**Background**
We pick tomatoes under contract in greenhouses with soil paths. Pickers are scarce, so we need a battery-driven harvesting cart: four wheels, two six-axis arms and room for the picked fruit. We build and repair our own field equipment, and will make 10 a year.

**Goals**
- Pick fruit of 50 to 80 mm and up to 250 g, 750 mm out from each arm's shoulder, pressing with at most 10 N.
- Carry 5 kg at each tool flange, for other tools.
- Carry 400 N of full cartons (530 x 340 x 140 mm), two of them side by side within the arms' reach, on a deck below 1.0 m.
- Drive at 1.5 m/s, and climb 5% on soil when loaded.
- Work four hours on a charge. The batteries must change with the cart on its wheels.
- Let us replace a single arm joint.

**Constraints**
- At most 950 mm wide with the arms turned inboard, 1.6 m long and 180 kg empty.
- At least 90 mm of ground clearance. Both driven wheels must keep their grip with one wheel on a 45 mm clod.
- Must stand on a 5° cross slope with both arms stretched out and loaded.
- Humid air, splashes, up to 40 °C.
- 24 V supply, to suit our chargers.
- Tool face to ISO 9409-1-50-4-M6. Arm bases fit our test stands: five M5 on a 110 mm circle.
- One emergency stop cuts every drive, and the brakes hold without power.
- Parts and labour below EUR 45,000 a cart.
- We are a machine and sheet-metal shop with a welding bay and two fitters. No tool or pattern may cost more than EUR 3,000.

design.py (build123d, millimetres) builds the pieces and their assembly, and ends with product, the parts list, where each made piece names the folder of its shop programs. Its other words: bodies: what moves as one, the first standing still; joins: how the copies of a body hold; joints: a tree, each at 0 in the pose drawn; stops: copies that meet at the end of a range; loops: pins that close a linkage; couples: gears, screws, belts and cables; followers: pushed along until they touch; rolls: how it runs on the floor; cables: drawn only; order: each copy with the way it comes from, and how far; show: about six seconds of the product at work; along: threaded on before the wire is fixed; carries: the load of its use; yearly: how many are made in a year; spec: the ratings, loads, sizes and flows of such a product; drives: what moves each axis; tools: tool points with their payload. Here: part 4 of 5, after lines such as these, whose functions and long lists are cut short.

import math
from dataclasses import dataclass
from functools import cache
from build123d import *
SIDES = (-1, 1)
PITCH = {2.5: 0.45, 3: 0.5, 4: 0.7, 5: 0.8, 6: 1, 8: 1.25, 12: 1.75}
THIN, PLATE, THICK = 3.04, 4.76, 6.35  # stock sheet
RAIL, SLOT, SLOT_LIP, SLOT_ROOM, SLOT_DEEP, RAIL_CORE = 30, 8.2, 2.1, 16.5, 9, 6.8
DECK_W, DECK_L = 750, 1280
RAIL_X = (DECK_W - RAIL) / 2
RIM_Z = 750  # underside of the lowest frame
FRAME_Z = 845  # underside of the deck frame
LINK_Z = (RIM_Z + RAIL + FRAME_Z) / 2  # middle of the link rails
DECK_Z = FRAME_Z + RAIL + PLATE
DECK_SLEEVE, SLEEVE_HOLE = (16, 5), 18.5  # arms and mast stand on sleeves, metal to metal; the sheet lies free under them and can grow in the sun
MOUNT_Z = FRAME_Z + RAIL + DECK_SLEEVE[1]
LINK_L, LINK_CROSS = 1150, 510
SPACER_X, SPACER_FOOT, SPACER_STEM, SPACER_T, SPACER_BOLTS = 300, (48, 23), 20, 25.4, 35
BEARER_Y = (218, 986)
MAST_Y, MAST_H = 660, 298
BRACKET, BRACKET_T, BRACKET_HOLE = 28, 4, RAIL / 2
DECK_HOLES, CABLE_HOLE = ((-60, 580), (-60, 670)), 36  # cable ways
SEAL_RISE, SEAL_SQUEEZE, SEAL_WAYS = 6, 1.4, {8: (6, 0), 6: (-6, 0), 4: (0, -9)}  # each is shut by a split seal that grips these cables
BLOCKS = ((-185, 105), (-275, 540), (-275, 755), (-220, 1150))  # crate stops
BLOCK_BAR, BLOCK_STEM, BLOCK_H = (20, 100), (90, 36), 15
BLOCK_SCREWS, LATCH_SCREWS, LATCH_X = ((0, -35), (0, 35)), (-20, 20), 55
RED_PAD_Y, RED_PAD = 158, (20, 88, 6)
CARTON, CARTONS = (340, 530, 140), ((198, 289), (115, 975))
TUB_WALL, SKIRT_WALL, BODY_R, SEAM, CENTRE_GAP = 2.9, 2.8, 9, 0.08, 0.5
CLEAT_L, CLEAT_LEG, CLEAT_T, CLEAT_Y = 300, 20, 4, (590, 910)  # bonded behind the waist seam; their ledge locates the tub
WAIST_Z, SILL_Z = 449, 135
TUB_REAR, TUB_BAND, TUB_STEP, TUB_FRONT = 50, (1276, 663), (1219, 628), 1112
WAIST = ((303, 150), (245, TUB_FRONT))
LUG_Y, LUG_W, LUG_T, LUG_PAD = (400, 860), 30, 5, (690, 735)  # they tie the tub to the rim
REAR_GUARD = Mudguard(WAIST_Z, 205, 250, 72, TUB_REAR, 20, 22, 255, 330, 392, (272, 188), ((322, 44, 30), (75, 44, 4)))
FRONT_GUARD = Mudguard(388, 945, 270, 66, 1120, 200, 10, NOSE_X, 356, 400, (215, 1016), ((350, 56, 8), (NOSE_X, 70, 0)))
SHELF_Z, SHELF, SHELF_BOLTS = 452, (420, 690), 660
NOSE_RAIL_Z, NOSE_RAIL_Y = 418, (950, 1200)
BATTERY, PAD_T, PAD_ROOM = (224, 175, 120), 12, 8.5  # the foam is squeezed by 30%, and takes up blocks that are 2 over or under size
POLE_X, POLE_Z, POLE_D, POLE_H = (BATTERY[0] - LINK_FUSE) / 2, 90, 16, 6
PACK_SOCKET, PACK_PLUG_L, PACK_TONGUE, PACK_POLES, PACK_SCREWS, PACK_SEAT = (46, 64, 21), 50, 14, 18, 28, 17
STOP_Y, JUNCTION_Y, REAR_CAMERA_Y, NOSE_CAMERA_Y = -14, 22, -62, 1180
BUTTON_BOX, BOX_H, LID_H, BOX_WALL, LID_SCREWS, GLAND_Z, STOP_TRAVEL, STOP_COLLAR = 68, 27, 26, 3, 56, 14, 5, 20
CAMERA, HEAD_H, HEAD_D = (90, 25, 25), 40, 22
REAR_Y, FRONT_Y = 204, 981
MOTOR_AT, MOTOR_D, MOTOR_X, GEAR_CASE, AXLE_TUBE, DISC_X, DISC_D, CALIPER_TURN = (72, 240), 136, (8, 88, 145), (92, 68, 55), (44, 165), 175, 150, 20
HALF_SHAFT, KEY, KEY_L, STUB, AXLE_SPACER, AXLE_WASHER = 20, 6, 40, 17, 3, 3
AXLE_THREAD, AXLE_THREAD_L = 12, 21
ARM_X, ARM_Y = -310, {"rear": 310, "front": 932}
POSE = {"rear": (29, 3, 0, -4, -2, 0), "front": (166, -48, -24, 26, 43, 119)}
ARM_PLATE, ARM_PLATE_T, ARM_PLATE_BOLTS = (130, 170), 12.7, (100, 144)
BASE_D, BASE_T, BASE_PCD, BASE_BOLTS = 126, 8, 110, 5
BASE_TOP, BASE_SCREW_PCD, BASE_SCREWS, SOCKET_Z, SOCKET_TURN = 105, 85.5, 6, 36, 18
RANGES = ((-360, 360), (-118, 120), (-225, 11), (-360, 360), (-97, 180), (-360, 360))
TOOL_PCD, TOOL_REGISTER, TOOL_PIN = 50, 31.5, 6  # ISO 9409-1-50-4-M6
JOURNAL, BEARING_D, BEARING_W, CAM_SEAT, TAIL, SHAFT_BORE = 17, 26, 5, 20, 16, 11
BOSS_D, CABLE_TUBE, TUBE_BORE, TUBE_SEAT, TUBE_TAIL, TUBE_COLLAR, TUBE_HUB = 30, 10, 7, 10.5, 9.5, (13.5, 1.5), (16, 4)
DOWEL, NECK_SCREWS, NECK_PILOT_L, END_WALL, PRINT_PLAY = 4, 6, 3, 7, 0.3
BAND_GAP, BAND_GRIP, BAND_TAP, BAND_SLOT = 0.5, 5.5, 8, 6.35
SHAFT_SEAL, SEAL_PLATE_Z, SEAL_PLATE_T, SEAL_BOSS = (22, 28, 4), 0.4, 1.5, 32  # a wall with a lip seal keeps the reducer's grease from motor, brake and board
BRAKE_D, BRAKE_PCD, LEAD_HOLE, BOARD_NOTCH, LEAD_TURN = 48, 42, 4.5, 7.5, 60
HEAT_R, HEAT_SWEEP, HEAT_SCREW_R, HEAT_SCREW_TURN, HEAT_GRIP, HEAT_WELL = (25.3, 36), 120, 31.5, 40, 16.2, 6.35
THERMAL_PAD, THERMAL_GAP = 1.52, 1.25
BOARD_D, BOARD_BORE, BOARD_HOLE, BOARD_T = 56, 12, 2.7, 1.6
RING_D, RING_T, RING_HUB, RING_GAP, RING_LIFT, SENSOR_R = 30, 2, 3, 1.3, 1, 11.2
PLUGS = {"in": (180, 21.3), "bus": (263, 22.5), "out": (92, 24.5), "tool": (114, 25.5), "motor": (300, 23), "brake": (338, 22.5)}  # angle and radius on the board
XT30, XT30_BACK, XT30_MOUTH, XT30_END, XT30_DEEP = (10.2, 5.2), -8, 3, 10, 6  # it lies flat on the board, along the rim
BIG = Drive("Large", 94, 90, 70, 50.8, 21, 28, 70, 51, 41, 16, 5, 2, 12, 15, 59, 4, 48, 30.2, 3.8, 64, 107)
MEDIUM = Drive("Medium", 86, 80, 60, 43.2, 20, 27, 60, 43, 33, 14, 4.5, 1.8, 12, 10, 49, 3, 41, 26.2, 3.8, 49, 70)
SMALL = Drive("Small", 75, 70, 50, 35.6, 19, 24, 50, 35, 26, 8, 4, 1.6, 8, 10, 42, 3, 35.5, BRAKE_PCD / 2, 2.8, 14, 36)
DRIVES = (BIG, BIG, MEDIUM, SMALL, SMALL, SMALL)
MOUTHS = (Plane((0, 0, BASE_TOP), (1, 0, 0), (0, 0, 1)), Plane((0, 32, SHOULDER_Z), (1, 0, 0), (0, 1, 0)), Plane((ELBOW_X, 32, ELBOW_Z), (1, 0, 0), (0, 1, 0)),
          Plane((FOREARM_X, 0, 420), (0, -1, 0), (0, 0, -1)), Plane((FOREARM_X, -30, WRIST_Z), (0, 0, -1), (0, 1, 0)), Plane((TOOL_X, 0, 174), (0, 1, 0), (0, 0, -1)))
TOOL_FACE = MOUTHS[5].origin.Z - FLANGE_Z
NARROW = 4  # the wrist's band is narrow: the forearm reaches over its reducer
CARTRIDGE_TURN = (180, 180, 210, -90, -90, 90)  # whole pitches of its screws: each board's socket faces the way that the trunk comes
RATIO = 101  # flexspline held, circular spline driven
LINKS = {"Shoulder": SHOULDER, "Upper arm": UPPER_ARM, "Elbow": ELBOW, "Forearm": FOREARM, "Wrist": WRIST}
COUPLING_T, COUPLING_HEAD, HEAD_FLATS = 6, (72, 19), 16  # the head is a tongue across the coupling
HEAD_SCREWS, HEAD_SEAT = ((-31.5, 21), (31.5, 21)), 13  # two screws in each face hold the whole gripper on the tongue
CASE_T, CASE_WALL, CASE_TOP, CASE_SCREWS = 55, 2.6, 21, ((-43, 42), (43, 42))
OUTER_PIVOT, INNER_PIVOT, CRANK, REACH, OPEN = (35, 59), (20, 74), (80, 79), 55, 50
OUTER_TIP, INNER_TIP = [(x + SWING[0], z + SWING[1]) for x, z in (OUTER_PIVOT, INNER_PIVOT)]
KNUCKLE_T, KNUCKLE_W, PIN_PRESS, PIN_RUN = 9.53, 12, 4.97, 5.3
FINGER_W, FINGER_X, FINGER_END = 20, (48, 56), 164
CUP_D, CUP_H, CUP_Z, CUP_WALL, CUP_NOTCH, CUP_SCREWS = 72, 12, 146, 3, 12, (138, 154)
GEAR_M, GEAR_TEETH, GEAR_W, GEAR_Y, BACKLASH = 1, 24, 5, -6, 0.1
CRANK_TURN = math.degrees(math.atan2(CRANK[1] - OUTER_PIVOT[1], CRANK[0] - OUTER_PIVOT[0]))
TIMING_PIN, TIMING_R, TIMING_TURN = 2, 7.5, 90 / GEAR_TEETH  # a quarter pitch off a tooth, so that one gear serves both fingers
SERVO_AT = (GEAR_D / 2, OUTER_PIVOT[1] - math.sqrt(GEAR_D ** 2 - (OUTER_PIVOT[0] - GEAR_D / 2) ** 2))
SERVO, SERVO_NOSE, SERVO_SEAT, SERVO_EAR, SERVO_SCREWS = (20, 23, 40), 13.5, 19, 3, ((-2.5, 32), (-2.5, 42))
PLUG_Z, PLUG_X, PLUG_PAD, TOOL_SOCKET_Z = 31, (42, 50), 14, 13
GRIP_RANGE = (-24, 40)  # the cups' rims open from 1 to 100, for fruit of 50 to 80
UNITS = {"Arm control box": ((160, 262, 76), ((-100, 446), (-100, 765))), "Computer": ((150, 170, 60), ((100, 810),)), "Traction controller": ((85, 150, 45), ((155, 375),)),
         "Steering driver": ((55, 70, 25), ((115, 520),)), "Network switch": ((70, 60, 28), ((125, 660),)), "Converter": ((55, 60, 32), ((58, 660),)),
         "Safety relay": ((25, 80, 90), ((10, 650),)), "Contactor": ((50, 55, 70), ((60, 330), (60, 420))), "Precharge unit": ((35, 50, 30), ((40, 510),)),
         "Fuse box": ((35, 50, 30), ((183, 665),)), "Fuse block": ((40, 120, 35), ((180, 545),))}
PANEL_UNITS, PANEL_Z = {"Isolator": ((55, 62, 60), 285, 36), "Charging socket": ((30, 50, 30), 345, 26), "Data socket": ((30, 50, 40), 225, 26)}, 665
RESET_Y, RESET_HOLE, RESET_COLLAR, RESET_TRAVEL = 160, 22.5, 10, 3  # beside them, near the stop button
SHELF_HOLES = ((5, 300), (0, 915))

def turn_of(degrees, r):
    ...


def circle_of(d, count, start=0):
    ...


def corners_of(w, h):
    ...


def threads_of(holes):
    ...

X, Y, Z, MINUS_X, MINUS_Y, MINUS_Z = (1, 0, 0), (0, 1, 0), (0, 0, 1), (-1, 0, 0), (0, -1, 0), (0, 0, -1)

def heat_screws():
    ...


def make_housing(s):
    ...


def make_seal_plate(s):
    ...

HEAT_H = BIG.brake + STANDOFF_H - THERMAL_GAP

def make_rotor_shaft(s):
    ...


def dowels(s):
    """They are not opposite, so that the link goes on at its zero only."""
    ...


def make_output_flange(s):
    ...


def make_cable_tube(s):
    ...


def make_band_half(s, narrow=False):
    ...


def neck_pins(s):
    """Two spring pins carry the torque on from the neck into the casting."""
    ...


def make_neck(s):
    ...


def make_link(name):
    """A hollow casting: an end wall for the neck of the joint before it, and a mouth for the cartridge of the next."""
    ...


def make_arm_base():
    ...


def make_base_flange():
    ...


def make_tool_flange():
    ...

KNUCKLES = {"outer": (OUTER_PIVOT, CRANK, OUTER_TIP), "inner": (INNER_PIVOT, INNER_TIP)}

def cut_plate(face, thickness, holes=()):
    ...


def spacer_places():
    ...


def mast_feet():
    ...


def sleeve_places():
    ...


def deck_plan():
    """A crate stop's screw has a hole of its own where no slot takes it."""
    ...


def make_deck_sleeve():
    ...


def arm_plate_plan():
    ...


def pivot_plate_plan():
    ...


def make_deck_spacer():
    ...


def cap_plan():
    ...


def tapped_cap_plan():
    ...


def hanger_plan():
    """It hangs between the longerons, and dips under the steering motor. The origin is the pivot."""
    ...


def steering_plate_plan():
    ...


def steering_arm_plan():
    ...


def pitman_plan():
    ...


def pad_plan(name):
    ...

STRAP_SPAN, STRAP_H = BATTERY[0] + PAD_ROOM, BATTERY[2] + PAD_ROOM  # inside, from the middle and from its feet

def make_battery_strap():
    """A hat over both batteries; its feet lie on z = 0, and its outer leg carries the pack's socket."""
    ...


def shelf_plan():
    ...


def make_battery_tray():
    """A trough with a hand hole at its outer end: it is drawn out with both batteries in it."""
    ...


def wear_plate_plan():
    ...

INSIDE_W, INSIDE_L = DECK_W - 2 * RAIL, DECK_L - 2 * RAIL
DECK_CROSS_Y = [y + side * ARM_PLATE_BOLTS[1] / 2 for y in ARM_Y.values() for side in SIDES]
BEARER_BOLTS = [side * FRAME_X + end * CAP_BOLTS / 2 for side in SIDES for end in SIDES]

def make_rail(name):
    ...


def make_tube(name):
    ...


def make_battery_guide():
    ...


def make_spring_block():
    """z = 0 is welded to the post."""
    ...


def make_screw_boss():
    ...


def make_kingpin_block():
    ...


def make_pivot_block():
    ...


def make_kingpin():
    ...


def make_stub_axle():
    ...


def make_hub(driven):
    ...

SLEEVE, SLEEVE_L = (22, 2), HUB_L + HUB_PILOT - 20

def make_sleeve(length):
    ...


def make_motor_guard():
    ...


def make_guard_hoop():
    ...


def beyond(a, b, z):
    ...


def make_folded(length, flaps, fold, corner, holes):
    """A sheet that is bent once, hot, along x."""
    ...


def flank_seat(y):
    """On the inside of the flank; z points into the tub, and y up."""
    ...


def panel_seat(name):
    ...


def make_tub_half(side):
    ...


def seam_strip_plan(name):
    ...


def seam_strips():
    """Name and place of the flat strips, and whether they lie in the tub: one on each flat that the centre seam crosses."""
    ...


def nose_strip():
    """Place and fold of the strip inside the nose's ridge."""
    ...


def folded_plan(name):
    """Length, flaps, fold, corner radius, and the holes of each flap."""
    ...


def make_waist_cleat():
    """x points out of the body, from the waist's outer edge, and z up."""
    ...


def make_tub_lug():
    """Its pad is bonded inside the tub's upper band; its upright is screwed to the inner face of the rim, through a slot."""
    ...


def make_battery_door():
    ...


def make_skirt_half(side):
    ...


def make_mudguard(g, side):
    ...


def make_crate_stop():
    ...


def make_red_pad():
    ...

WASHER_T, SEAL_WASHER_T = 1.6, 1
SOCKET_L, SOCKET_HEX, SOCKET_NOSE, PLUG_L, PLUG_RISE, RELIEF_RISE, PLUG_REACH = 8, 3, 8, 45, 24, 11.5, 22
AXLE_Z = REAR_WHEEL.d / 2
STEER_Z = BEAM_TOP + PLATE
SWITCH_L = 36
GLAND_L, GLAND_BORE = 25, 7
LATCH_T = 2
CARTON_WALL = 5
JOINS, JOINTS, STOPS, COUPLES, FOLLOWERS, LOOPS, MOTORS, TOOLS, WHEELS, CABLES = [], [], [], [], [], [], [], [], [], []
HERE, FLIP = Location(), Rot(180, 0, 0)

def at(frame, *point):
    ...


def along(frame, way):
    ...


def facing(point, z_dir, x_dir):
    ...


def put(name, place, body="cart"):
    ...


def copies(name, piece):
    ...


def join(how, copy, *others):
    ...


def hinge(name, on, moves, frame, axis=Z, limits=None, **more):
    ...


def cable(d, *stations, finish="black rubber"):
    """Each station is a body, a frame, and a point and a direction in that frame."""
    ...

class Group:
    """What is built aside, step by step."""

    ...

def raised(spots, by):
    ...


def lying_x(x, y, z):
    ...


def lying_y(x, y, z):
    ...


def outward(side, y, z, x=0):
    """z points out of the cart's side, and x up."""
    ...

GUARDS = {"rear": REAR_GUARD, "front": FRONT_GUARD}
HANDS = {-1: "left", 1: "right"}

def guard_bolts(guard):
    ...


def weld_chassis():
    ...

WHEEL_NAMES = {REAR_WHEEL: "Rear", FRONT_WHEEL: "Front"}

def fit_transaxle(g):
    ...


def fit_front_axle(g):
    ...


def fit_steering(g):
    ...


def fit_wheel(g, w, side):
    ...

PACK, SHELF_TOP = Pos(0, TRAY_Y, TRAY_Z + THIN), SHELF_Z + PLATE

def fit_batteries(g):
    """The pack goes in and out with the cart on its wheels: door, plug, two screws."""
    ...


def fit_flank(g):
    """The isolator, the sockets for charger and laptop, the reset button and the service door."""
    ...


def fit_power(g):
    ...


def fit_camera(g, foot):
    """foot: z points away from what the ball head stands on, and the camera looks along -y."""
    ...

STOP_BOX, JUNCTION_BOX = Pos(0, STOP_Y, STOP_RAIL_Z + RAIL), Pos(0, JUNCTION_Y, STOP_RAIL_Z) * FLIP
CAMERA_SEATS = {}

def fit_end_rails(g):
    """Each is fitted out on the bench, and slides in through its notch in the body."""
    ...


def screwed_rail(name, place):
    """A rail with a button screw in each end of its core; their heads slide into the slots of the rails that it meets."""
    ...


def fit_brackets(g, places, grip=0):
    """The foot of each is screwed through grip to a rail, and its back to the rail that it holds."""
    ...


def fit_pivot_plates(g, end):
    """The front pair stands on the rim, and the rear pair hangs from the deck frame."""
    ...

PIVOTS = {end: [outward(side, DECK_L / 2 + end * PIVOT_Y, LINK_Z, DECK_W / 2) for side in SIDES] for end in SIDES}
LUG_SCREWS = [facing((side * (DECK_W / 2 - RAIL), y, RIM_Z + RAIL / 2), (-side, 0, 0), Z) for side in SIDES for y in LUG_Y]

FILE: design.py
def build_rim():
    g, z = Group("rim frame"), RIM_Z + RAIL / 2
    g.fit("End rail", lying_x(-DECK_W / 2, RAIL / 2, z))
    for side in SIDES:
        g.take(screwed_rail("Rim side rail", lying_y(side * RAIL_X, RAIL, z)), (side, 0, 0), 50)
    g.fit("End rail", lying_x(-DECK_W / 2, DECK_L - RAIL / 2, z), travel=DECK_W + 20)
    through = [Pos(side * RAIL_X, BEARER_Y[1], RIM_Z) * FLIP for side in SIDES]
    g.slot_nuts(through)
    g.fit_all("Bearer", [facing((-DECK_W / 2, y, RIM_Z - RAIL / 2), X, MINUS_Z) for y in BEARER_Y], come=X)
    g.through_rail(raised(through, RAIL))
    fit_brackets(g, [facing((side * RAIL_X, BEARER_Y[0] - RAIL / 2, RIM_Z), MINUS_Z, MINUS_Y) for side in SIDES])
    pad = Pos(-RAIL_X, RED_PAD_Y, RIM_Z + RAIL)
    g.slot_nuts([pad])
    g.fit("Red pad", pad)
    g.screws("Button", 6, 10, raised([pad], 3))
    g.slot_nuts(LUG_SCREWS)
    fit_pivot_plates(g, 1)
    links = Group("link frame")
    links.fit("Link rail", lying_y(-RAIL_X, (DECK_L - LINK_L) / 2, LINK_Z))
    for end in SIDES:
        links.take(screwed_rail("Cross rail", lying_x(-INSIDE_W / 2, DECK_L / 2 + end * LINK_CROSS, LINK_Z)), (0, end, 0), 100)
    links.fit("Link rail", lying_y(RAIL_X, (DECK_L - LINK_L) / 2, LINK_Z), travel=LINK_L)
    links.slot_nuts([*PIVOTS[-1], *PIVOTS[1]])
    g.take(links, Z, 60)
    g.screws("Button", 6, 10, raised(PIVOTS[1], THIN))  # the link frame is clamped: the deck stands on its four spacers
    spots = [facing((x + side * SPACER_BOLTS / 2, y, RIM_Z + RAIL), Z, Y) for x, y in spacer_places() for side in SIDES]
    g.slot_nuts(spots)
    g.fit_all("Deck spacer", [Pos(x, y, RIM_Z + RAIL) for x, y in spacer_places()])
    g.screws("Cap", 6, 30, raised(spots, SPACER_FOOT[1]))
    return g


ARM_BOLTS = [facing((ARM_X + x, y0 + y, FRAME_Z + RAIL), Z, X if x < 0 else Y) for y0 in ARM_Y.values() for x, y in corners_of(*ARM_PLATE_BOLTS)]


def fit_deck(g):
    g.take(build_rim(), Z, 60)
    g.through_rail([Pos(x, y, RIM_Z) for x in BEARER_BOLTS for y in BEARER_Y])
    g.fit_all("Large washer M6", raised(LUG_SCREWS, LUG_T), travel=10)
    g.screws("Button", 6, 14, raised(LUG_SCREWS, LUG_T + WASHER_T))
    frame, z = Group("deck frame"), FRAME_Z + RAIL / 2
    frame.take(screwed_rail("Deck side rail", lying_y(-RAIL_X, RAIL, z)), Z, 50)
    for y in DECK_CROSS_Y:
        frame.take(screwed_rail("Cross rail", lying_x(-INSIDE_W / 2, y, z)), Y, DECK_L - y)
    frame.take(screwed_rail("Deck side rail", lying_y(RAIL_X, RAIL, z)), Y, DECK_L)
    frame.fit_all("Deck end rail", [lying_x(-DECK_W / 2, y, z) for y in (RAIL / 2, DECK_L - RAIL / 2)], travel=DECK_W + 20)
    frame.slot_nuts([*ARM_BOLTS, *(Pos(x, y, FRAME_Z + RAIL) for x, y in mast_feet())])
    fit_pivot_plates(frame, -1)
    g.take(frame, Z, 60)
    g.screws("Cap", 5, 35, [Pos(x, y, FRAME_Z + RAIL - SLOT_DEEP) for x, y in spacer_places()], beyond=SLOT_DEEP + 5)
    g.screws("Button", 6, 10, raised(PIVOTS[-1], THIN))
    deck = Group("deck")
    join("press", deck.fit("Deck sheet", Pos(0, 0, DECK_Z - PLATE)), *deck.fit_all("Cable seal", [Pos(x, y, DECK_Z - PLATE) for x, y in DECK_HOLES], travel=15))
    deck.fit_all("Crate stop", [Pos(x, y, DECK_Z) for x, y in BLOCKS])
    deck.screws("Tapping", 2.9, 13, [Pos(x0 + x, y0 + y, DECK_Z - PLATE) * FLIP for x0, y0 in BLOCKS for x, y in BLOCK_SCREWS])
    deck.fit_all("Toggle latch", [Pos(x + LATCH_X, y, DECK_Z + BLOCK_H) for x, y in BLOCKS])
    deck.screws("Tapping", 2.9, 9.5, [Pos(x0 + LATCH_X + x, y0, DECK_Z + BLOCK_H + LATCH_T) for x0, y0 in BLOCKS for x in LATCH_SCREWS])
    g.take(deck, Z, 40)
    join("rests", "Deck sheet-1", *(f"{name}-{k}" for name in ("Deck side rail", "Deck end rail") for k in (1, 2)))
    g.fit_all("Deck sleeve", [Pos(x, y, FRAME_Z + RAIL) for x, y in sleeve_places()], travel=10)
    g.fit_all("Arm plate", [Pos(ARM_X, y, MOUNT_Z) for y in ARM_Y.values()])
    g.screws("Countersunk", 6, 25, raised(ARM_BOLTS, DECK_SLEEVE[1] + ARM_PLATE_T))
    g.fit("Mast", Pos(RAIL_X, MAST_Y, MOUNT_Z))
    fit_brackets(g, [facing((RAIL_X, MAST_Y + side * RAIL / 2, MOUNT_Z), Z, (0, side, 0)) for side in SIDES], DECK_SLEEVE[1])
    top = facing((RAIL_X - RAIL / 2, MAST_Y, MOUNT_Z + MAST_H), MINUS_Z, MINUS_X)
    g.slot_nuts([back := top * facing((0, 0, BRACKET_HOLE), X, Y)])
    g.fit("Angle bracket", top, come=X)
    g.screws("Button", 6, 12, raised([back], BRACKET_T))
    CAMERA_SEATS["mast"] = fit_camera(g, Pos(at(top, BRACKET_HOLE, 0, 0)) * Rot(0, 0, -90))
    g.fit("Thin nut M6", top * Pos(BRACKET_HOLE, 0, BRACKET_T), travel=8)


def fit_body(g):
    """It is bonded into one shell with a gap-filling methacrylate adhesive, and is lowered over the chassis and lifts off again."""
    body, skirts, tubs = Group("body"), [], []
    for side, hand in HANDS.items():
        half, tub = Group(f"{hand} half of the body"), Group(f"{hand} tub")
        skirts.append(half.fit(f"{hand.capitalize()} skirt", HERE))
        guards = [half.fit(f"{hand.capitalize()} {end} mudguard", HERE, come=(0.1 * side, 0, -1), travel=340) for end in GUARDS]
        tubs.append(tub.fit(f"{hand.capitalize()} tub half", HERE))
        join("glue", tubs[-1], skirts[-1], guards[0], *tub.fit_all("Tub lug", [Pos(0, y) * Rot(0, 0, 90 - 90 * side) for y in LUG_Y], come=MINUS_X))
        join("glue", skirts[-1], *guards)
        half.take(tub, Z, 20)
        (x0, y0), (x1, y1) = WAIST
        for y in CLEAT_Y:
            seat = facing((side * beyond(*WAIST, y)[0], y, WAIST_Z), Z, (side * (y1 - y0), x0 - x1, 0))
            join("glue", half.fit("Waist cleat", seat, come=MINUS_X, travel=30), tubs[-1], skirts[-1])
        body.take(half, (side, 0, 0), 20)
    for name, place, in_tub in seam_strips():
        join("glue", body.fit(name, place, travel=20), *(tubs if in_tub else skirts))
    join("glue", body.fit("Nose seam strip", nose_strip()[0], come=MINUS_Z, travel=20), *skirts)
    g.take(body, Z, RIM_Z)
    bolts = [spot for guard in GUARDS.values() for spot in guard_bolts(guard)]
    g.fit_all("Large washer M6", bolts, travel=10)
    g.screws("Button", 6, 16, raised(bolts, WASHER_T))


BAND_CLOCK = (0, 0.5, 0, 0, 0, 1)  # turns the halves of a band to where they go on past the links
AXES = ("base", "shoulder", "elbow", "forearm roll", "wrist pitch", "tool roll")


def arm_frames(arm):
    """The zero-pose frame, as each link from the base to the tool flange has carried it."""
    frames = [Pos(ARM_X, ARM_Y[arm], MOUNT_Z + ARM_PLATE_T) * Rot(0, 0, 180)]
    for mouth, angle in zip(MOUTHS, POSE[arm]):
        frames.append(frames[-1] * mouth.location * Rot(0, 0, angle) * mouth.location.inverse())
    return frames


def arm_bodies(arm):
    return ["cart", *(f"{arm} {link.lower()} link" for link in LINKS), f"{arm} flange"]


def cartridge_frames(arm, k):
    """Its fixed and its moving side."""
    fixed, moving = (frame * MOUTHS[k].location for frame in arm_frames(arm)[k:k + 2])
    return fixed * Rot(0, 0, CARTRIDGE_TURN[k]), moving


def trunk_socket(s):
    return Pos(*turn_of(*PLUGS["in"]), s.board - BOARD_T) * FLIP


def build_cartridge(arm, k):
    """Motor, reducer, brake, encoders and board of one joint; returns the group and its output flange."""
    s, name, (parent, child), rotor = DRIVES[k], f"{arm} {AXES[k]}", arm_bodies(arm)[k:k + 2], f"{arm} {AXES[k]} rotor"
    (fixed, moving), brake = cartridge_frames(arm, k), "Large brake" if s is BIG else "Brake"
    g, spindle, way = Group(f"{name} cartridge"), Group(rotor), along(fixed, Z)

    def bearing(z, body):
        g.step(rings := [put("Rotor bearing outer", fixed * Pos(0, 0, z), body), put("Rotor bearing inner", fixed * Pos(0, 0, z), rotor)], way, 40)
        return rings

    housing = g.fit(f"{s.name} housing", fixed, parent)
    rear = bearing(s.wall - BEARING_W, parent)
    join("glue", housing, rear[0], stator := g.fit(f"{s.name} stator", fixed, parent, travel=30))
    shaft = spindle.fit(f"{s.name} rotor shaft", fixed, rotor)
    join("glue", shaft, magnets := spindle.fit(f"{s.name} rotor", fixed, rotor, MINUS_Z, 50))
    join("press", shaft, spindle.fit("Tail bush", fixed * Pos(0, 0, s.shaft_end), rotor, MINUS_Z, 15))
    g.take(spindle, way, 55)
    wall = Group(f"{name} seal")
    join("press", plate := wall.fit(f"{s.name} seal plate", fixed, parent), wall.fit("Shaft seal", fixed * Pos(0, 0, SEAL_PLATE_Z + SEAL_PLATE_T), parent, travel=10))
    g.take(wall, way, 40)
    join("glue", housing, plate)
    hat, cam, spline = put(f"{s.name} flexspline", fixed, parent), put(f"{s.name} wave generator", fixed, rotor), put(f"{s.name} circular spline", moving, child)
    g.step([hat, cam, spline], way, 40)
    front = bearing(s.out, child)
    back, posts = fixed * Pos(0, 0, s.back), [fixed * Pos(x, y, s.board) for x, y in circle_of(BRAKE_PCD, 3)]
    g.step([put(brake, back, parent), brake_disc := put(f"{brake} disc", back, rotor)], -way, 35)  # with the shaft's nose on the anvil
    join("press", shaft, rear[1], cam, front[1], brake_disc, g.fit("Motor encoder ring", fixed * Pos(0, 0, s.shaft_end), rotor, MINUS_Z, 20))
    output = Group(f"{name} output")
    flange = output.fit(f"{s.name} output flange", moving, child)
    join("press", flange, tube := output.fit(f"{s.name} cable tube", moving, child, travel=110))
    join("press", flange, *output.fit_all("Dowel 4x10", [moving * Pos(*p, s.out + 0.2) for p in dowels(s)], child, travel=15))
    output.fit("O-ring", moving * Pos(0, 0, s.face + 3.6), child, travel=15)
    output.fit("Wave spring", moving * Pos(0, 0, s.out + BEARING_W), child, MINUS_Z, 100)
    g.take(output, way, 100)
    g.screws("Countersunk", 3, 8, [moving * Pos(x, y, s.face) for x, y in circle_of(s.out_pcd, s.bolts)], child)
    if s is BIG:
        foot = fixed * Pos(0, 0, s.back - HEAT_H)
        bridge = g.fit("Heat bridge", foot, parent, MINUS_Z, 35)
        g.screws("Cap", 3, 20, [fixed * Pos(x, y, s.back - HEAT_GRIP) * FLIP for x, y in heat_screws()], parent)
        join("glue", bridge, g.fit("Thermal pad", foot * Pos(0, 0, -THERMAL_PAD), parent, MINUS_Z, 15))
    g.fit_all("Board standoff", posts, parent, MINUS_Z, 15)
    board = Group(f"{name} board")
    join("solder", board.fit("Drive board", fixed * Pos(0, 0, s.board) * FLIP, parent), socket := board.fit("Trunk socket", fixed * trunk_socket(s), parent, travel=10))
    g.take(board, -way, 15)
    g.screws("Cap", 2.5, s.brake + 10, [post * Pos(0, 0, -BOARD_T) * FLIP for post in posts], parent)
    join("press", tube, g.fit("Output encoder ring", moving * Pos(0, 0, s.ring) * FLIP, child, travel=10))
    join("press", socket, g.fit("Trunk plug", fixed * trunk_socket(s), parent, Y, XT30_DEEP + 0.5))  # in front of the mouth, on the trunk's service loop
    hinge(name, parent, child, fixed * Pos(0, 0, s.ring_top / 2), limits=[limit - POSE[arm][k] for limit in RANGES[k]])
    hinge(rotor, parent, rotor, fixed * Pos(0, 0, s.wall - BEARING_W / 2))
    COUPLES.append({"follows": rotor, "drive": name, "ratio": RATIO, "between": [cam, spline], "unit": True})
    MOTORS.append({"joint": name, "by": [stator, magnets], "rated": s.rated, "peak": s.peak, "speed": 180, "brake": True})
    return g, flange


def base_socket(side):
    return Rot(0, 0, 180 + side * SOCKET_TURN) * facing((BIG.barrel / 2, 0, SOCKET_Z), X, MINUS_Z)


TOOL_SOCKET = facing((SMALL.barrel / 2, 0, -TOOL_SOCKET_Z), X, Y)
CASE_ELBOW = facing((PLUG_X[1], 0, PLUG_Z), X, Y)


def gripper_frame(arm):
    return arm_frames(arm)[6] * MOUTHS[5].location * Pos(0, 0, TOOL_FACE)

def fit_gripper(g, arm, colour):
    frame, hand = gripper_frame(arm), arm_bodies(arm)[6]
    flat = lambda x, z, y=0: frame * facing((x, y, z), MINUS_Y, X)  # z points to the cover, y along the gripper
    coupling = Group(f"{arm} coupling")
    plate = coupling.fit("Gripper coupling", frame, hand)
    join("press", plate, coupling.fit("Dowel 6x12", frame * Pos(0, TOOL_PCD / 2, COUPLING_T - 12), hand, MINUS_Z, 15))
    g.take(coupling, along(frame, Z), 20)
    g.screws("Countersunk", 6, 16, [frame * Pos(x, y, COUPLING_T) for x, y in circle_of(TOOL_PCD, 4, 45)], hand)
    works, grip, cover_side = Group(f"{arm} gripper"), f"{arm} grip", along(frame, MINUS_Y)
    works.fit("Gripper case", frame, hand)
    seat = frame * Pos(SERVO_AT[0], 0, SERVO_AT[1])
    half_pitch, mesh = 180 / GEAR_TEETH, math.degrees(math.atan2(OUTER_PIVOT[1] - SERVO_AT[1], OUTER_PIVOT[0] - SERVO_AT[0]))
    phase = 2 * mesh + half_pitch - CRANK_TURN + TIMING_TURN
    works.step(servo := [put("Gripper servo", seat, hand), put("Servo output", seat * Rot(0, -phase, 0), grip)], cover_side, 40)
    works.screws("Tapping", 2.9, 9.5, [flat(x, z, SERVO_SEAT - SERVO_EAR) for x, z in SERVO_SCREWS], hand)
    gear = lambda group, x, z, turn, body: group.fit("Gripper gear", flat(x, z, GEAR_Y) * Rot(0, 0, turn), body, travel=25)
    driver = works.fit("Servo gear", flat(*SERVO_AT, GEAR_Y) * Rot(0, 0, phase), grip, travel=25)
    works.fit("Washer M3", flat(*SERVO_AT, GEAR_Y - GEAR_W), grip, travel=10)
    works.screws("Cap", 3, 6, [flat(*SERVO_AT, GEAR_Y - GEAR_W - 0.5)], grip)
    hinge(grip, hand, grip, seat, Y, list(GRIP_RANGE))
    MOTORS.append({"joint": grip, "by": servo, "rated": 0.7, "peak": 0.7, "speed": 60})  # as its current limit allows, to spare the fruit
    idler = Group(f"{arm} idler")
    join("press", idler.fit("Pin 5x50", flat(-SERVO_AT[0], SERVO_AT[1], 25), idler.name), between := gear(idler, -SERVO_AT[0], SERVO_AT[1], half_pitch - phase, idler.name))
    works.take(idler, cover_side, 50)
    hinge(idler.name, hand, idler.name, frame * Pos(-SERVO_AT[0], 0, SERVO_AT[1]), Y)
    COUPLES.append({"follows": idler.name, "drive": grip, "ratio": -1, "between": [between, driver]})
    bars = {}
    for side, finger in HANDS.items():
        for kind, points in KNUCKLES.items():
            knuckle, (x, z) = Group(f"{arm} {finger} {kind} knuckle"), points[0]
            bars[side, kind] = knuckle.fit(f"{colour} {kind} knuckle", frame * Rot(0, 0, 90 - 90 * side) * facing((0, KNUCKLE_T / 2, 0), MINUS_Y, X), knuckle.name)
            join("press", bars[side, kind], pin := knuckle.fit("Pin 5x50", flat(side * x, z, 25), knuckle.name))
            if kind == "outer":
                crank = 90 - side * (90 - CRANK_TURN)
                join("press", bars[side, kind], knuckle.fit("Dowel 2x12", flat(side * x, z, GEAR_Y - GEAR_W) * Pos(*turn_of(crank, TIMING_R), -12), knuckle.name, travel=15))
                join("press", pin, wheel := gear(knuckle, side * x, z, crank - TIMING_TURN, knuckle.name))
                COUPLES.append({"follows": knuckle.name, "drive": grip if side > 0 else idler.name, "ratio": -1, "between": [wheel, driver if side > 0 else between]})
            works.take(knuckle, cover_side, 50)
            hinge(knuckle.name, hand, knuckle.name, frame * Pos(side * x, 0, z), Y, sorted(-side * limit for limit in GRIP_RANGE))
    works.fit("Cable elbow", frame * CASE_ELBOW, hand, MINUS_X, 20)
    works.fit("Gripper cover", frame, hand, MINUS_Y, 40)
    works.screws("Tapping", 2.9, 25, [flat(x, z, 15) * FLIP for x, z in CASE_SCREWS], hand, 20, True)
    for side, finger in HANDS.items():
        jaw, place = Group(f"{arm} {finger} finger"), frame * Rot(0, 0, 90 - 90 * side)
        jaw.fit(f"{colour} finger", place, jaw.name)
        cup = place * facing((FINGER_X[0], 0, CUP_Z), MINUS_X, Z)
        dish = jaw.fit("Fruit cup", cup, jaw.name, travel=20)
        jaw.screws("Tapping", 2.9, 9.5, [cup * Pos(z - CUP_Z, 0, CUP_WALL) for z in CUP_SCREWS], jaw.name)
        join("glue", dish, jaw.fit("Cup pad", cup * Pos(0, 0, CUP_WALL), jaw.name, travel=20))
        works.take(jaw, along(frame, Z), 40)
        for kind, points in KNUCKLES.items():
            join("press", bars[side, kind], works.fit("Pin 5x20", flat(side * points[-1][0], points[-1][1], FINGER_W / 2), f"{arm} {finger} {kind} knuckle", travel=25))
        hinge(jaw.name, f"{arm} {finger} outer knuckle", jaw.name, frame * Pos(side * OUTER_TIP[0], 0, OUTER_TIP[1]), Y, sorted(side * limit for limit in GRIP_RANGE))
        LOOPS.append({"between": [jaw.name, f"{arm} {finger} inner knuckle"], "at": at(frame, side * INNER_TIP[0], 0, INNER_TIP[1]), "axis": along(frame, Y)})
    g.take(works, along(frame, Z), 30)  # built and tried on the bench
    g.screws("Cap", 3, 12, [frame * facing((x, side * HEAD_SEAT, z), (0, side, 0), X) for side in SIDES for x, z in HEAD_SCREWS], hand, 20)
    g.fit("Tool socket", frame * TOOL_SOCKET, hand, travel=15)
    g.fit("Elbow plug", frame * TOOL_SOCKET, hand, travel=15)


def fit_arm(cart, arm, colour):
    g, frames, bodies = Group(f"{arm} arm"), arm_frames(arm), arm_bodies(arm)
    g.fit("Base flange", frames[0])
    g.fit("Arm base", frames[0])
    g.screws("Countersunk", 4, 16, [frames[0] * Pos(x, y, 0) * FLIP for x, y in circle_of(BASE_SCREW_PCD, BASE_SCREWS, 180 / BASE_SCREWS)])
    sockets = [frames[0] * base_socket(side) for side in SIDES]
    for name, place in zip(("Panel socket", "Signal socket"), sockets):
        g.fit(name, place, travel=15)
    for k, (s, name) in enumerate(zip(DRIVES, (*LINKS, "Tool flange"))):
        fixed, moving = cartridge_frames(arm, k)
        cartridge, flange = build_cartridge(arm, k)
        g.take(cartridge, along(fixed, Z), 70)
        g.screws("Cap", 3, 25, [fixed * Pos(x, y, s.ring_top - 3) for x, y in circle_of(s.pcd, s.bolts)], bodies[k])
        if name in LINKS:
            link = Group(f"{arm} {name.lower()}")
            shell = link.fit(name, frames[k + 1], bodies[k + 1])
            neck = link.fit(f"{s.name} neck", moving, bodies[k + 1], MINUS_Z, 15)
            link.screws("Countersunk", s.neck_screw, 16, [moving * Pos(x, y, s.face) * FLIP for x, y in circle_of(s.neck_pcd, NECK_SCREWS)], bodies[k + 1])
            for pin in link.fit_all("Spring pin 4x16", [moving * Pos(*p, s.face + 0.3) * FLIP for p in neck_pins(s)], bodies[k + 1], travel=20):
                join("press", pin, neck, shell)
            g.take(link, along(fixed, Z), 120)
        else:
            neck = g.fit(name, moving, bodies[k + 1])
        halves = [moving * Rot(0, 0, turn - POSE[arm][k] * BAND_CLOCK[k]) for turn in (0, 180)]
        for half in g.fit_all("Wrist band" if k == NARROW else f"{s.name} band", halves, bodies[k + 1], X, 50):
            join("clamp", half, flange, neck)
        g.screws("Cap", 3, 12, [half * facing((BAND_GRIP, -s.band_screw, s.face), X, Y) for half in halves], bodies[k + 1], 40)
    TOOLS.append({"on": neck, "at": gripper_frame(arm).position, "payload_kg": 5})
    fit_gripper(g, arm, colour)
    cart.take(g, Z, 60)
    cart.screws("Cap", 5, 20, [frames[0] * Pos(x, y, BASE_T) for x, y in circle_of(BASE_PCD, BASE_BOLTS)], singly=True)
    for name, place in zip(("Straight plug", "Signal plug"), sockets):
        cart.fit(name, place, travel=15)


def build_robot():
    g = Group("robot")
    g.take(weld_chassis(), Z, 10)
    fit_transaxle(g)
    fit_front_axle(g)
    fit_steering(g)
    fit_body(g)
    fit_end_rails(g)
    fit_flank(g)
    fit_power(g)
    fit_deck(g)
    for w in WHEEL_NAMES:
        for side in SIDES:
            fit_wheel(g, w, side)
    fit_batteries(g)
    fit_arm(g, "rear", "Black")
    fit_arm(g, "front", "Silver")
    for x, y in CARTONS:
        full = Group(f"carton at {y}")
        join("rests", carton := full.fit("Carton", Pos(x, y, DECK_Z)), "Deck sheet-1")
        join("rests", full.fit("Tomatoes", Pos(x, y, DECK_Z + CARTON_WALL), travel=CARTON[2] + 20), carton)
        g.take(full, X, 450)
    return g.steps


ORDER = build_robot()

# ---- Cables. The cores of one way are drawn as one cable; lugs, small plugs and ties are left out

# The trunk is four loose, fine-stranded PTFE cores in a slippery sleeve: the bus pair with 2 x 1.5 mm2 as far as the elbow, then 2 x 0.75 mm2, and 2 x 0.14 mm2 behind the last board's fuse.
# Each length is soldered to its board and threaded bare through the flared tube on the bench; then it gets its plugs.
TRUNK_D, THIN_LEAD_D = (4, 4, 3, 3, 3, 2), 1.5  # beyond each joint; brake and bus
BEND = 3.1  # radius of a bend, in diameters
# Beyond each tube it lies in a loose turn, which takes up the joint's twist and lets the next board be plugged in front of its mouth: the turn's starting angle,
# and the way on through the link, as points and directions in the zero pose.
TRUNK_WAYS = ((-45, (((18, -26, 180), (0.1, 0.1, 1)), ((21, -21, 228), Z))),
              (-135, (((12, 98, 335), (-0.2, 0, 1)), ((0, 68, 368), MINUS_Y), ((0, 28, 368), MINUS_Y), ((0, -3, 400), Z), ((24, -13, 470), (0.4, 0, 1)))),
              (0, (((104, 94, 493), (0.66, 0, -0.75)), ((120, 68, 474), (0.1, -1, -0.3)), ((113, 40, 464), (-0.2, -1, -0.3)))),
              (-45, (((131, -32, 338), (-0.3, -0.7, -0.7)), ((120, -62, 296), (-0.2, -0.3, -1)), ((112, -68, 255), MINUS_Z))),
              (-135, (((166, 32, 216), (1, 0.1, -0.2)),)),
              (-15, ()))


def loose_turn(top, start, bend):
    """Out of the tube at top, over into a plane, and three quarters of a turn round the axis."""
    level, r = top + bend, bend * (1 + math.sqrt(2))
    return [((0, 0, top), Z), ((*turn_of(start, bend), level), (*turn_of(start, 1), 0)),
            *(((*turn_of(start + a, r), level), (*turn_of(start + a + 90, 1), 0)) for a in range(45, 360, 90))]


def wire_arm(arm):
    frames, bodies = arm_frames(arm), arm_bodies(arm)
    fixed, moving = zip(*(cartridge_frames(arm, k) for k in range(len(DRIVES))))
    inlet = lambda k: (bodies[k], fixed[k] * trunk_socket(DRIVES[k]), (0, XT30_END, XT30[1] / 2), MINUS_Y)
    power, signal = (("cart", frames[0] * base_socket(side), (0, 0, -SOCKET_L), MINUS_Z) for side in SIDES)
    cable(TRUNK_D[0], power, ("cart", frames[0], (5, 25, 50), X), inlet(0))
    cable(THIN_LEAD_D, signal, ("cart", frames[0], (-14, 2, 30), (0.75, 0.66, 0)), ("cart", fixed[0], (*turn_of(*PLUGS["bus"]), BIG.board - BOARD_T), Z))
    for k, (s, d, (start, ways)) in enumerate(zip(DRIVES, TRUNK_D, TRUNK_WAYS)):
        parent, child, top, (turn, r) = bodies[k], bodies[k + 1], s.board - BOARD_T, PLUGS["out" if ways else "tool"]
        bend, mouth = min(BEND * d, r / 2), s.tube_end + RING_HUB  # it starts to bend in the tube's flare
        sweep_r = min(r - bend, bend + 3)
        loop = [((*turn_of(turn, r), top), MINUS_Z), ((*turn_of(turn, r), mouth - bend + sweep_r), MINUS_Z),
                *(((*turn_of(turn, knee), mouth - bend), (*turn_of(turn, -1), 0)) for knee in sorted({r - sweep_r, bend}, reverse=True)), ((0, 0, mouth), Z)]
        if ways:
            onward = [*((child, frames[k + 1], *way) for way in ways), inlet(k + 1)]
        else:
            onward = [(child, gripper_frame(arm) * TOOL_SOCKET, (0, 0, z), Z) for z in (-2 * SOCKET_L, -SOCKET_L)]
        cable(d, *((parent, fixed[k], *station) for station in loop), *((child, moving[k], *station) for station in loose_turn(s.hub + TUBE_COLLAR[1], start, BEND * d)), *onward)
        for name, d, start, root in (("motor", s.lead_d, s.stack_end - s.winding, (LEAD_TURN, s.lead_r)), ("brake", THIN_LEAD_D, s.back - s.brake, (LEAD_TURN - 7, BRAKE_D / 2 - 1.5))):
            lead, plug = Vector(turn_of(*root)), Vector(turn_of(*PLUGS[name]))
            way, bend = (plug - lead).normalized(), BEND * d
            knees = [lead + way * bend, plug - way * bend]
            cable(d, *((parent, fixed[k], (lead.X, lead.Y, z), MINUS_Z) for z in (start, top)), *((parent, fixed[k], (knee.X, knee.Y, top - bend), tuple(way)) for knee in knees),
                  (parent, fixed[k], (plug.X, plug.Y, top), Z), finish="red plastic")
    hand, frame = bodies[6], gripper_frame(arm)
    reach = PLUG_REACH + 26
    cable(5, (hand, frame * TOOL_SOCKET, (PLUG_REACH, 0, PLUG_RISE), X), (hand, frame, (PLUG_X[1] + RELIEF_RISE, reach, (PLUG_Z - TOOL_SOCKET_Z) / 2), Z), (hand, frame * CASE_ELBOW, (PLUG_REACH, 0, RELIEF_RISE), MINUS_X))
    cable(3, (hand, frame, (PLUG_X[0] - 2, 0, PLUG_Z), MINUS_X), (hand, frame, (SERVO_AT[0] + SERVO[0] / 2, 2, PLUG_Z), MINUS_X))


def trail(d, *stations, finish="black rubber"):
    """A cable on the cart. Each station is a point and a direction."""
    cable(d, *(("cart", HERE, tuple(point), tuple(way)) for point, way in stations), finish=finish)


TAKEN = {}


def terminal(name, copy=0):
    """The next free terminal on top of a unit."""
    (w, length, h), places = UNITS[name]
    k = TAKEN[name, copy] = TAKEN.get((name, copy), -1) + 1
    return Vector(*places[copy], SHELF_TOP + h) + Vector(w / 4 * (1 if k % 2 else -1), length * (k // 2 - 2) / 5.5)


def arch(start, end, level):
    """Up from one point, across at a level, and down to the other."""
    way = Vector(end.X - start.X, end.Y - start.Y)
    r, unit = min(way.length / 2, 40), way.normalized()
    knees = [Vector(start.X, start.Y, level) + unit * r, Vector(end.X, end.Y, level) - unit * r]
    return [(start, Z), ((start.X, start.Y, level - r), Z), *((knee, unit) for knee in knees[:1 + (way.length > 2 * r + 1)]), ((end.X, end.Y, level - r), MINUS_Z), (end, MINUS_Z)]


def down_to(end, rise=40):
    return [(end + Vector(0, 0, rise), MINUS_Z), (end, MINUS_Z)]


def coil(x, y, r, start, quarters, d):
    """Spare cable that winds down onto the deck; negative quarters turn clockwise."""
    way = 1 if quarters > 0 else -1
    return [((x + c * r, y + s * r, DECK_Z + d * (0.7 + (abs(quarters) - k) / 4)), (-s * way, c * way, 0)) for k in range(abs(quarters) + 1) for c, s in [turn_of(start + 90 * k * way, 1)]]


def through_deck(hole, d, way):
    """Coming along way, in a bow up off the wet deck, and down through its seal."""
    x, y, top = hole[0] + SEAL_WAYS[d][0], hole[1] + SEAL_WAYS[d][1], DECK_Z + SEAL_RISE
    return [(Vector(x, y, top + 26) - Vector(way) * 26, way), ((x, y, top), MINUS_Z), ((x, y, RIM_Z), MINUS_Z)]


def from_flank(name, row, end):
    """From a terminal on the back of a unit in the flank, along the tub, and down to the tray."""
    seat, (w, length, h) = panel_seat(name), PANEL_UNITS[name][0]
    start, inward = at(seat, 0, row * length / 4, h), along(seat, Z)
    way = Vector(end.X - start.X + 40, end.Y - start.Y - 30).normalized()
    return [(start, inward), (Vector(end.X, end.Y, start.Z + 8) - way * 45, way), ((end.X, end.Y, start.Z - 37), MINUS_Z), (end, MINUS_Z)]


def past_isolator(seat, depth, end):
    """From a unit behind the isolator: into the tub, forward, and down to the tray."""
    start, inward = at(seat, 0, 0, depth), along(seat, Z)
    return [(start, inward), ((end.X + 60, start.Y + 60, start.Z + 12), Y), ((end.X + 8, end.Y - 45, start.Z + 12), (-0.2, 1, 0)), ((end.X, end.Y, start.Z - 33), MINUS_Z), (end, MINUS_Z)]


def wire_pack(level):
    """From the outer poles to the pack's socket, and from its plug up to the fuse box."""
    d, (_, length, h), face = 8, PACK_SOCKET, BATTERY[1] / 2 + 5
    bend, x, pole = BEND * d, STRAP_SPAN + THIN + h / 2, BATTERY[0] / 2 + POLE_X
    for side, colour in zip(SIDES, ("black rubber", "red rubber")):
        z, foot = POLE_Z + (side - 1) * PACK_POLES / 2, -length / 2 - PACK_PLUG_L
        inside = [((x, length / 2, z), Y), ((x, face - bend, z), Y), ((x - bend, face, z), MINUS_X), *[((70 - pole, face, z), MINUS_X)] * (side < 0), ((side * pole + POLE_D / 2, face, POLE_Z), MINUS_X)]
        trail(d, *((at(PACK, *point), way) for point, way in inside), finish=colour)
        riser = at(PACK, x, foot - bend - POLE_Z + z, POLE_Z + bend)
        trail(d, (at(PACK, x, foot, z), MINUS_Y), *arch(riser, terminal("Fuse box"), level - 5 * side), finish=colour)


def wire_cart():
    box, level = "Arm control box", SHELF_TOP + 135
    wire_pack(level - 30)
    for row, (d, load) in zip((1, -1, 0), ((8, "Fuse box"), (8, "Contactor"), (6, "Fuse block"))):
        trail(d, *from_flank("Isolator", row, terminal(load)), finish="red rubber")
    trail(6, *from_flank("Charging socket", 0, terminal("Fuse box")))
    trail(5, *past_isolator(panel_seat("Data socket"), PANEL_UNITS["Data socket"][0][2], terminal("Network switch")))
    trail(4, *past_isolator(flank_seat(RESET_Y), SWITCH_L - TUB_WALL, terminal("Safety relay")))
    mains = [(("Contactor", 0), ("Contactor", 1), "red"), (("Contactor", 1), ("Fuse block",), "red"), (("Fuse box",), ("Fuse block",), "black")]
    for k, (source, load, colour) in enumerate(mains):
        trail(8, *arch(terminal(*source), terminal(*load), level - 9 * k), finish=f"{colour} rubber")
    drivers = (("Traction controller",), ("Steering driver",))
    links = [(12, ("Fuse block",), drivers[0]), (6, ("Fuse block",), drivers[1]), (6, ("Fuse block",), ("Converter",)), (5, ("Converter",), ("Computer",)),
             (4, ("Converter",), ("Network switch",)), (4, ("Converter",), ("Safety relay",)), (4, ("Safety relay",), ("Contactor", 0)), (4, ("Safety relay",), ("Precharge unit",)),
             (6, ("Precharge unit",), ("Contactor", 1)), (4, ("Computer",), ("Safety relay",)), (5, ("Network switch",), ("Computer",)),
             *((4, (source,), driver) for source in ("Converter", "Computer", "Safety relay") for driver in drivers),
             *((d, (source,), (box, k)) for d, source in ((8, "Fuse block"), (4, "Converter"), (4, "Safety relay"), (5, "Network switch")) for k in (0, 1))]
    for k, (d, source, load) in enumerate(links, 2):
        trail(d, *arch(terminal(*source), terminal(*load), level + 4 * k))
    trail(12, *arch(terminal("Traction controller"), Vector(*SHELF_HOLES[0], SHELF_Z), level), ((45, 235, 340), (0.5, -0.75, -0.5)), ((100, MOTOR_AT[0] + 54, MOTOR_AT[1] + 38), (0, -0.8, -0.57)))
    for side in SIDES:
        caliper = outward(side, REAR_Y, AXLE_Z) * Rot(0, 0, -side * CALIPER_TURN)
        trail(4, *arch(terminal("Traction controller"), Vector(*SHELF_HOLES[0], SHELF_Z) + Vector(side * 9, 5), level - 12), ((side * 70, 285, 350), (side, -0.2, -0.6)),
              ((side * 156, 288, 285), (0.2 * side, 0.1, -1)), (at(caliper, DISC_D / 2 + 2, -side * 28, DISC_X - 15), along(caliper, (0, side, 0))))
    down = arch(terminal("Steering driver"), Vector(*SHELF_HOLES[1], SHELF_Z), level)
    slack = [((-30, FRONT_Y - 80, 390), (-0.5, -0.3, -1))]
    cable(7, *(("cart", HERE, tuple(point), tuple(way)) for point, way in (*down, *slack)), ("front axle", HERE, (10, FRONT_Y - 90, STEER_Z + 61), MINUS_Z))
    coils = {"rear": ((8, -1, (-95, 340, 62, 90, -11), ((-140, 460), (0.35, 1))), (6, 1, (-85, 300, 72, 270, 9), ((-25, 450), (-0.2, 1)))),
             "front": ((8, 1, (-128, 822, 48, 90, -9), ((-80, 770), (0, -1))), (6, -1, (-122, 935, 50, 90, -9), ((-66, 800), (0, -1))))}
    for k, (arm, hole) in enumerate(zip(coils, DECK_HOLES)):
        for d, side, spare, (point, way) in coils[arm]:
            plug = arm_frames(arm)[0] * base_socket(-side)
            trail(d, (at(plug, 0, 0, PLUG_L), along(plug, Z)), *coil(*spare, d), ((*point, DECK_Z + 0.7 * d), (*way, 0)), *through_deck(hole, d, (0, 1 - 2 * k, 0)), *down_to(terminal(box, k)))
    lens = lambda name, side: (at(CAMERA_SEATS[name], side * CAMERA[0] / 2, 0, CAMERA[2] / 2), along(CAMERA_SEATS[name], (side, 0, 0)))
    trail(4, lens("mast", -1), ((330, MAST_Y + 75, DECK_Z + MAST_H + 20), MINUS_Z), ((320, MAST_Y + 30, DECK_Z + 120), (-0.2, -0.2, -1)), ((250, MAST_Y, DECK_Z + 3), MINUS_X), ((60, MAST_Y, DECK_Z + 3), MINUS_X),
          *through_deck(DECK_HOLES[1], 4, MINUS_X), *down_to(terminal("Computer")))
    trail(4, lens("rear", -1), ((140, REAR_CAMERA_Y, 480), Z), ((95, -45, 520), (-1, 0.3, 0)), ((50, 5, 522), Y), ((50, 80, 522), Y), ((45, 280, 640), (0, 1, 0.2)), ((60, 720, 640), Y), *down_to(terminal("Computer")))
    slot = (RAIL / 2 - 4.5, NOSE_RAIL_Z + RAIL / 2)
    trail(4, lens("nose", -1), ((66, NOSE_CAMERA_Y, 478), MINUS_Z), ((40, NOSE_CAMERA_Y - 8, slot[1]), (-1, -0.5, 0)), ((slot[0], TUB_FRONT + 16, slot[1]), MINUS_Y), ((slot[0], TUB_FRONT - 14, slot[1]), MINUS_Y),
          ((34, TUB_FRONT - 56, slot[1]), (0.6, -1, 0)), ((55, 985, 520), (0, -0.5, 1)), ((70, 900, 600), MINUS_Y), *down_to(terminal("Computer")))
    gland, reach = lambda base, x: at(base, x, 0, GLAND_Z), BUTTON_BOX / 2 + GLAND_L
    upper, lower, outlet = gland(STOP_BOX, reach), gland(JUNCTION_BOX, reach), gland(JUNCTION_BOX, -reach)
    trail(5, (at(STOP_BOX, 10, 0, GLAND_Z + 4), X), (gland(STOP_BOX, 26), X), (upper, X), ((upper + lower) / 2 + Vector(30, 0, 0), lower - upper), (lower, MINUS_X), (outlet, MINUS_X),
          (outlet + Vector(-17, 0, -17), MINUS_Z), (outlet + Vector(-5, 12, -37), (0.7, 0.7, -0.2)), ((-45, 90, 460), (0.1, 1, 0.5)), ((-20, 280, 620), (0, 1, 0.2)), ((0, 600, 630), Y), *down_to(terminal("Safety relay")))


wire_cart()
for name in ARM_Y:
    wire_arm(name)

STEEL, AXLE_STEEL, SHAFT_STEEL = "mild steel S235", "structural steel S355", "alloy steel 42CrMo4"
ALLOY, HARD_ALLOY, SHEET_ALLOY, PROFILE = "aluminium 6061-T6", "aluminium 7075-T6", "aluminium 5052-H32", "aluminium 6063-T6"
CAST_ALLOY = "aluminium A356"
BLACK, WHITE, GREEN, ZINC = "black paint", "white paint", "#0f4a30 paint", "zinc steel"
GREY_ANODISED, BLACK_ANODISED = "#8b8d90 anodised aluminium", "black anodised aluminium"
# The windings make 20 to 21 V at the 3030 rpm of a joint's full speed.
MOTOR_NAMES = {BIG: "frameless torque motor 70 x 16, bore 41, 1 N m, 24 V 15 A, with thermistor", MEDIUM: "frameless torque motor 60 x 14, bore 33, 0.7 N m, 24 V 11 A, with thermistor",
               SMALL: "frameless torque motor 50 x 8, bore 26, 0.25 N m, 24 V 4 A, with thermistor"}
REDUCER_NAMES = {s: f"strain wave reducer, high-torque hat type, size {size}, 100:1, with crossed roller bearing" for s, size in ((BIG, 20), (MEDIUM, 17), (SMALL, 14))}
LARGE_BRAKE_NAME = "spring-applied brake 48 x 15, 1.2 N m, 24 V 7 W, steel hub 16 H7, 12 long"
BRAKE_NAME, SERVO_NAME = "spring-applied brake 48 x 10, 0.6 N m, 24 V 5 W, steel hub 16 H7, 7 long", "brushless bus servo 20 x 40 x 26, steel gears, 1 N m rated, current limited to 0.7 N m of its 3 N m stall, 24 V 0.5 A"
TRANSAXLE_NAME, STEERING_NAME = "transaxle gear motor 24 V 800 W 3000 rpm, 30:1, with differential and two spring-applied disc brakes, 24 V 1 A", "worm gear motor 24 V 60 W, 30 N m, with angle sensor"
TYRE_NAMES = {w: f"pneumatic wheel {w.d} x {w.width}, lug tread, three-bolt steel rim" for w in WHEEL_NAMES}
ISOLATOR_NAME = "rotary battery isolator switch 24 V 150 A, for a panel, IP65"
RESET_NAME = "flush push button switch, 22 mm, blue, one closing contact, IP65"
GAS_SPRING_NAME = "threaded-body gas spring M24 x 1.5, stroke 20, 1200 N at rest, 1600 N run in"
ROD_END_NAME, STOP_NAME, CAMERA_NAME = "rod end M8, female", "latching mushroom stop switch, 22 mm, two opening contacts", "stereo depth camera 90 x 25 x 25, USB 3, 5 V 0.7 A"


def male(d, pitch, start, end):
    return {"male": True, "d": d, "pitch": pitch, "from": [0, 0, start], "to": [0, 0, end]}


def female(*thread):
    return {**male(*thread), "male": False}


def axle_thread(shoulder):
    return male(AXLE_THREAD, PITCH[AXLE_THREAD], shoulder + 3, shoulder + AXLE_THREAD_L)


def socket_threads(thread):
    return [male(*thread, 0, -SOCKET_L), male(*thread, SOCKET_HEX, SOCKET_HEX + SOCKET_NOSE)]


def plug_threads(thread):
    return [female(*thread, SOCKET_HEX + 1, SOCKET_HEX + SOCKET_NOSE)]


def made(name, material, finish, holes=(), threads=(), folder=None):
    return name, {"folder": folder or name.lower().replace(" ", "_"), "material": material, "finish": finish, "threads": [*threads_of(holes), *threads]}


def bought(name, what, finish=None, material=None, grams=None, **more):
    return name, {key: value for key, value in {"bought": what, "finish": finish, "material": material, "grams": grams, **more}.items() if value}


AT_VINE = {"rear": (0, -10, -35, 25, -45, 0), "front": (345, -20, -30, -25, -40, 90)}
AT_CARTON = {"rear": (177, 2, -66, 0, 60, 80), "front": (186, -12, -48, 0, 56, 119)}
HOLD, TWIST = 20, 80  # the pads close on the smallest fruit, and twist it off its stalk


def reach(arm, angles):
    return {f"{arm} {axis}": angle - start for axis, angle, start in zip(AXES, angles, POSE[arm])}


def pluck(arm):
    return {f"{arm} grip": HOLD, f"{arm} tool roll": AT_VINE[arm][5] - POSE[arm][5] + TWIST}


SHOW = [({"roll": 300, "steer": 12, "front grip": HOLD}, 1), ({"steer": 0, **reach("rear", AT_VINE["rear"]), **reach("front", AT_CARTON["front"])}, 1),
        ({**pluck("rear"), "front grip": GRIP_RANGE[0]}, 0.8), ({**reach("rear", AT_CARTON["rear"]), **reach("front", AT_VINE["front"])}, 1.6),
        ({**pluck("front"), "rear grip": GRIP_RANGE[0]}, 0.8), ({**reach("rear", AT_VINE["rear"]), **reach("front", POSE["front"])}, 1.6)]

if __name__ == "__main__":
    assembly = Compound(children=[
        *copies("Axle beam", make_tube("Axle beam")),  # Axle beam
        *copies("Longeron", make_tube("Longeron")),  # Longeron
        *copies("Post", make_tube("Post")),  # Post
        *copies("Cross tube", make_tube("Cross tube")),  # Cross tube
        *copies("Shelf tube", make_tube("Shelf tube")),  # Shelf tube
        *copies("Rear outrigger", make_tube("Rear outrigger")),  # Rear outrigger
        *copies("Front outrigger", make_tube("Front outrigger")),  # Front outrigger
        *copies("Battery ledge", make_tube("Battery ledge")),  # Battery ledge
        *copies("Battery guide", make_battery_guide()),  # Battery guide
        *copies("Screw boss", make_screw_boss()),  # Screw boss
        *copies("Kingpin block", make_kingpin_block()),  # Kingpin block
        *copies("Cap plate", cut_plate(*cap_plan())),  # Cap plate
        *copies("Tapped cap", cut_plate(*tapped_cap_plan())),  # Tapped cap
        *copies("Axle hanger", cut_plate(*hanger_plan())),  # Axle hanger
        *copies("Pivot block", make_pivot_block()),  # Pivot block
        *copies("Spring block", make_spring_block()),  # Spring block
        *copies("Wear plate", cut_plate(*wear_plate_plan())),  # Wear plate
        *copies("Steering plate", cut_plate(*steering_plate_plan())),  # Steering plate
        *copies("Battery tray", make_battery_tray()),  # Battery tray
        *copies("Battery strap", make_battery_strap()),  # Battery strap
        *copies("Battery pad", cut_plate(*pad_plan("Battery pad"))),  # Battery pad
        *copies("Strap pad", cut_plate(*pad_plan("Strap pad"))),  # Strap pad
        *copies("Equipment tray", cut_plate(*shelf_plan())),  # Equipment tray
        *copies("Motor guard", make_motor_guard()),  # Motor guard
        *copies("Guard hoop", make_guard_hoop()),  # Guard hoop
        *copies("Pitman arm", cut_plate(*pitman_plan())),  # Pitman arm
        *copies("Steering arm", cut_plate(*steering_arm_plan())),  # Steering arm
        *copies("Kingpin", make_kingpin()),  # Kingpin
        *copies("Stub axle", make_stub_axle()),  # Stub axle
        *copies("Rear hub", make_hub(True)),  # Rear hub
        *copies("Front hub", make_hub(False)),  # Front hub
        *copies("Bearing sleeve", make_sleeve(SLEEVE_L)),  # Bearing sleeve
        *copies("Axle spacer", make_sleeve(AXLE_SPACER)),  # Axle spacer
        *copies("End rail", make_rail("End rail")),  # End rail
        *copies("Bearer", make_rail("Bearer")),  # Bearer
        *copies("Deck end rail", make_rail("Deck end rail")),  # Deck end rail
        *copies("Rim side rail", make_rail("Rim side rail")),  # Rim side rail
        *copies("Deck side rail", make_rail("Deck side rail")),  # Deck side rail
        *copies("Link rail", make_rail("Link rail")),  # Link rail
        *copies("Cross rail", make_rail("Cross rail")),  # Cross rail
        *copies("Mast", make_rail("Mast")),  # Mast
        *copies("Stop rail", make_rail("Stop rail")),  # Stop rail
        *copies("Nose rail", make_rail("Nose rail")),  # Nose rail
        *copies("Pivot plate", cut_plate(*pivot_plate_plan())),  # Pivot plate
        *copies("Deck spacer", make_deck_spacer()),  # Deck spacer
        *copies("Deck sheet", cut_plate(*deck_plan())),  # Deck sheet
        *copies("Deck sleeve", make_deck_sleeve()),  # Deck sleeve
        *copies("Arm plate", cut_plate(*arm_plate_plan())),  # Arm plate
        *copies("Crate stop", make_crate_stop()),  # Crate stop
        *copies("Red pad", make_red_pad()),  # Red pad
        *copies("Left tub half", make_tub_half(-1)),  # Left tub half
        *copies("Left skirt", make_skirt_half(-1)),  # Left skirt
        *copies("Left rear mudguard", make_mudguard(REAR_GUARD, -1)),  # Left rear mudguard

        *copies("Left front mudguard", make_mudguard(FRONT_GUARD, -1)),  # Left front mudguard
        *copies("Right tub half", make_tub_half(1)),  # Right tub half
        *copies("Right skirt", make_skirt_half(1)),  # Right skirt
        *copies("Right rear mudguard", make_mudguard(REAR_GUARD, 1)),  # Right rear mudguard
        *copies("Right front mudguard", make_mudguard(FRONT_GUARD, 1)),  # Right front mudguard
        *copies("Tub lug", make_tub_lug()),  # Tub lug
        *copies("Waist cleat", make_waist_cleat()),  # Waist cleat
        *copies("Long seam strip", cut_plate(*seam_strip_plan("Long seam strip"))),  # Long seam strip
        *copies("Short seam strip", cut_plate(*seam_strip_plan("Short seam strip"))),  # Short seam strip
        *copies("Nose seam strip", make_folded(*folded_plan("Nose seam strip"))),  # Nose seam strip
        *copies("Service door", make_folded(*folded_plan("Service door"))),  # Service door
        *copies("Battery door", make_battery_door()),  # Battery door
        *copies("Base flange", make_base_flange()),  # Base flange
        *copies("Arm base", make_arm_base()),  # Arm base
        *copies("Shoulder", make_link("Shoulder")),  # Shoulder
        *copies("Upper arm", make_link("Upper arm")),  # Upper arm
        *copies("Elbow", make_link("Elbow")),  # Elbow
        *copies("Forearm", make_link("Forearm")),  # Forearm
        *copies("Wrist", make_link("Wrist")),  # Wrist
        *copies("Tool flange", make_tool_flange()),  # Tool flange
        *copies("Large neck", make_neck(BIG)),  # Large neck
        *copies("Large housing", make_housing(BIG)),  # Large housing
        *copies("Large seal plate", make_seal_plate(BIG)),  # Large seal plate
        *copies("Large rotor shaft", make_rotor_shaft(BIG)),  # Large rotor shaft
        *copies("Large output flange", make_output_flange(BIG)),  # Large output flange
        *copies("Large cable tube", make_cable_tube(BIG)),  # Large cable tube
        *copies("Large band", make_band_half(BIG)),  # Large band
        *copies("Medium neck", make_neck(MEDIUM)),  # Medium neck
        *copies("Medium housing", make_housing(MEDIUM)),  # Medium housing
        *copies("Medium seal plate", make_seal_plate(MEDIUM)),  # Medium seal plate
        *copies("Medium rotor shaft", make_rotor_shaft(MEDIUM)),  # Medium rotor shaft
        *copies("Medium output flange", make_output_flange(MEDIUM)),  # Medium output flange
        *copies("Medium cable tube", make_cable_tube(MEDIUM)),  # Medium cable tube
        *copies("Medium band", make_band_half(MEDIUM)),  # Medium band
        *copies("Small neck", make_neck(SMALL)),  # Small neck
        *copies("Small housing", make_housing(SMALL)),  # Small housing
        *copies("Small seal plate", make_seal_plate(SMALL)),  # Small seal plate
        *copies("Small rotor shaft", make_rotor_shaft(SMALL)),  # Small rotor shaft
        *copies("Small output flange", make_output_flange(SMALL)),  # Small output flange
        *copies("Small cable tube", make_cable_tube(SMALL)),  # Small cable tube
        *copies("Small band", make_band_half(SMALL)),  # Small band
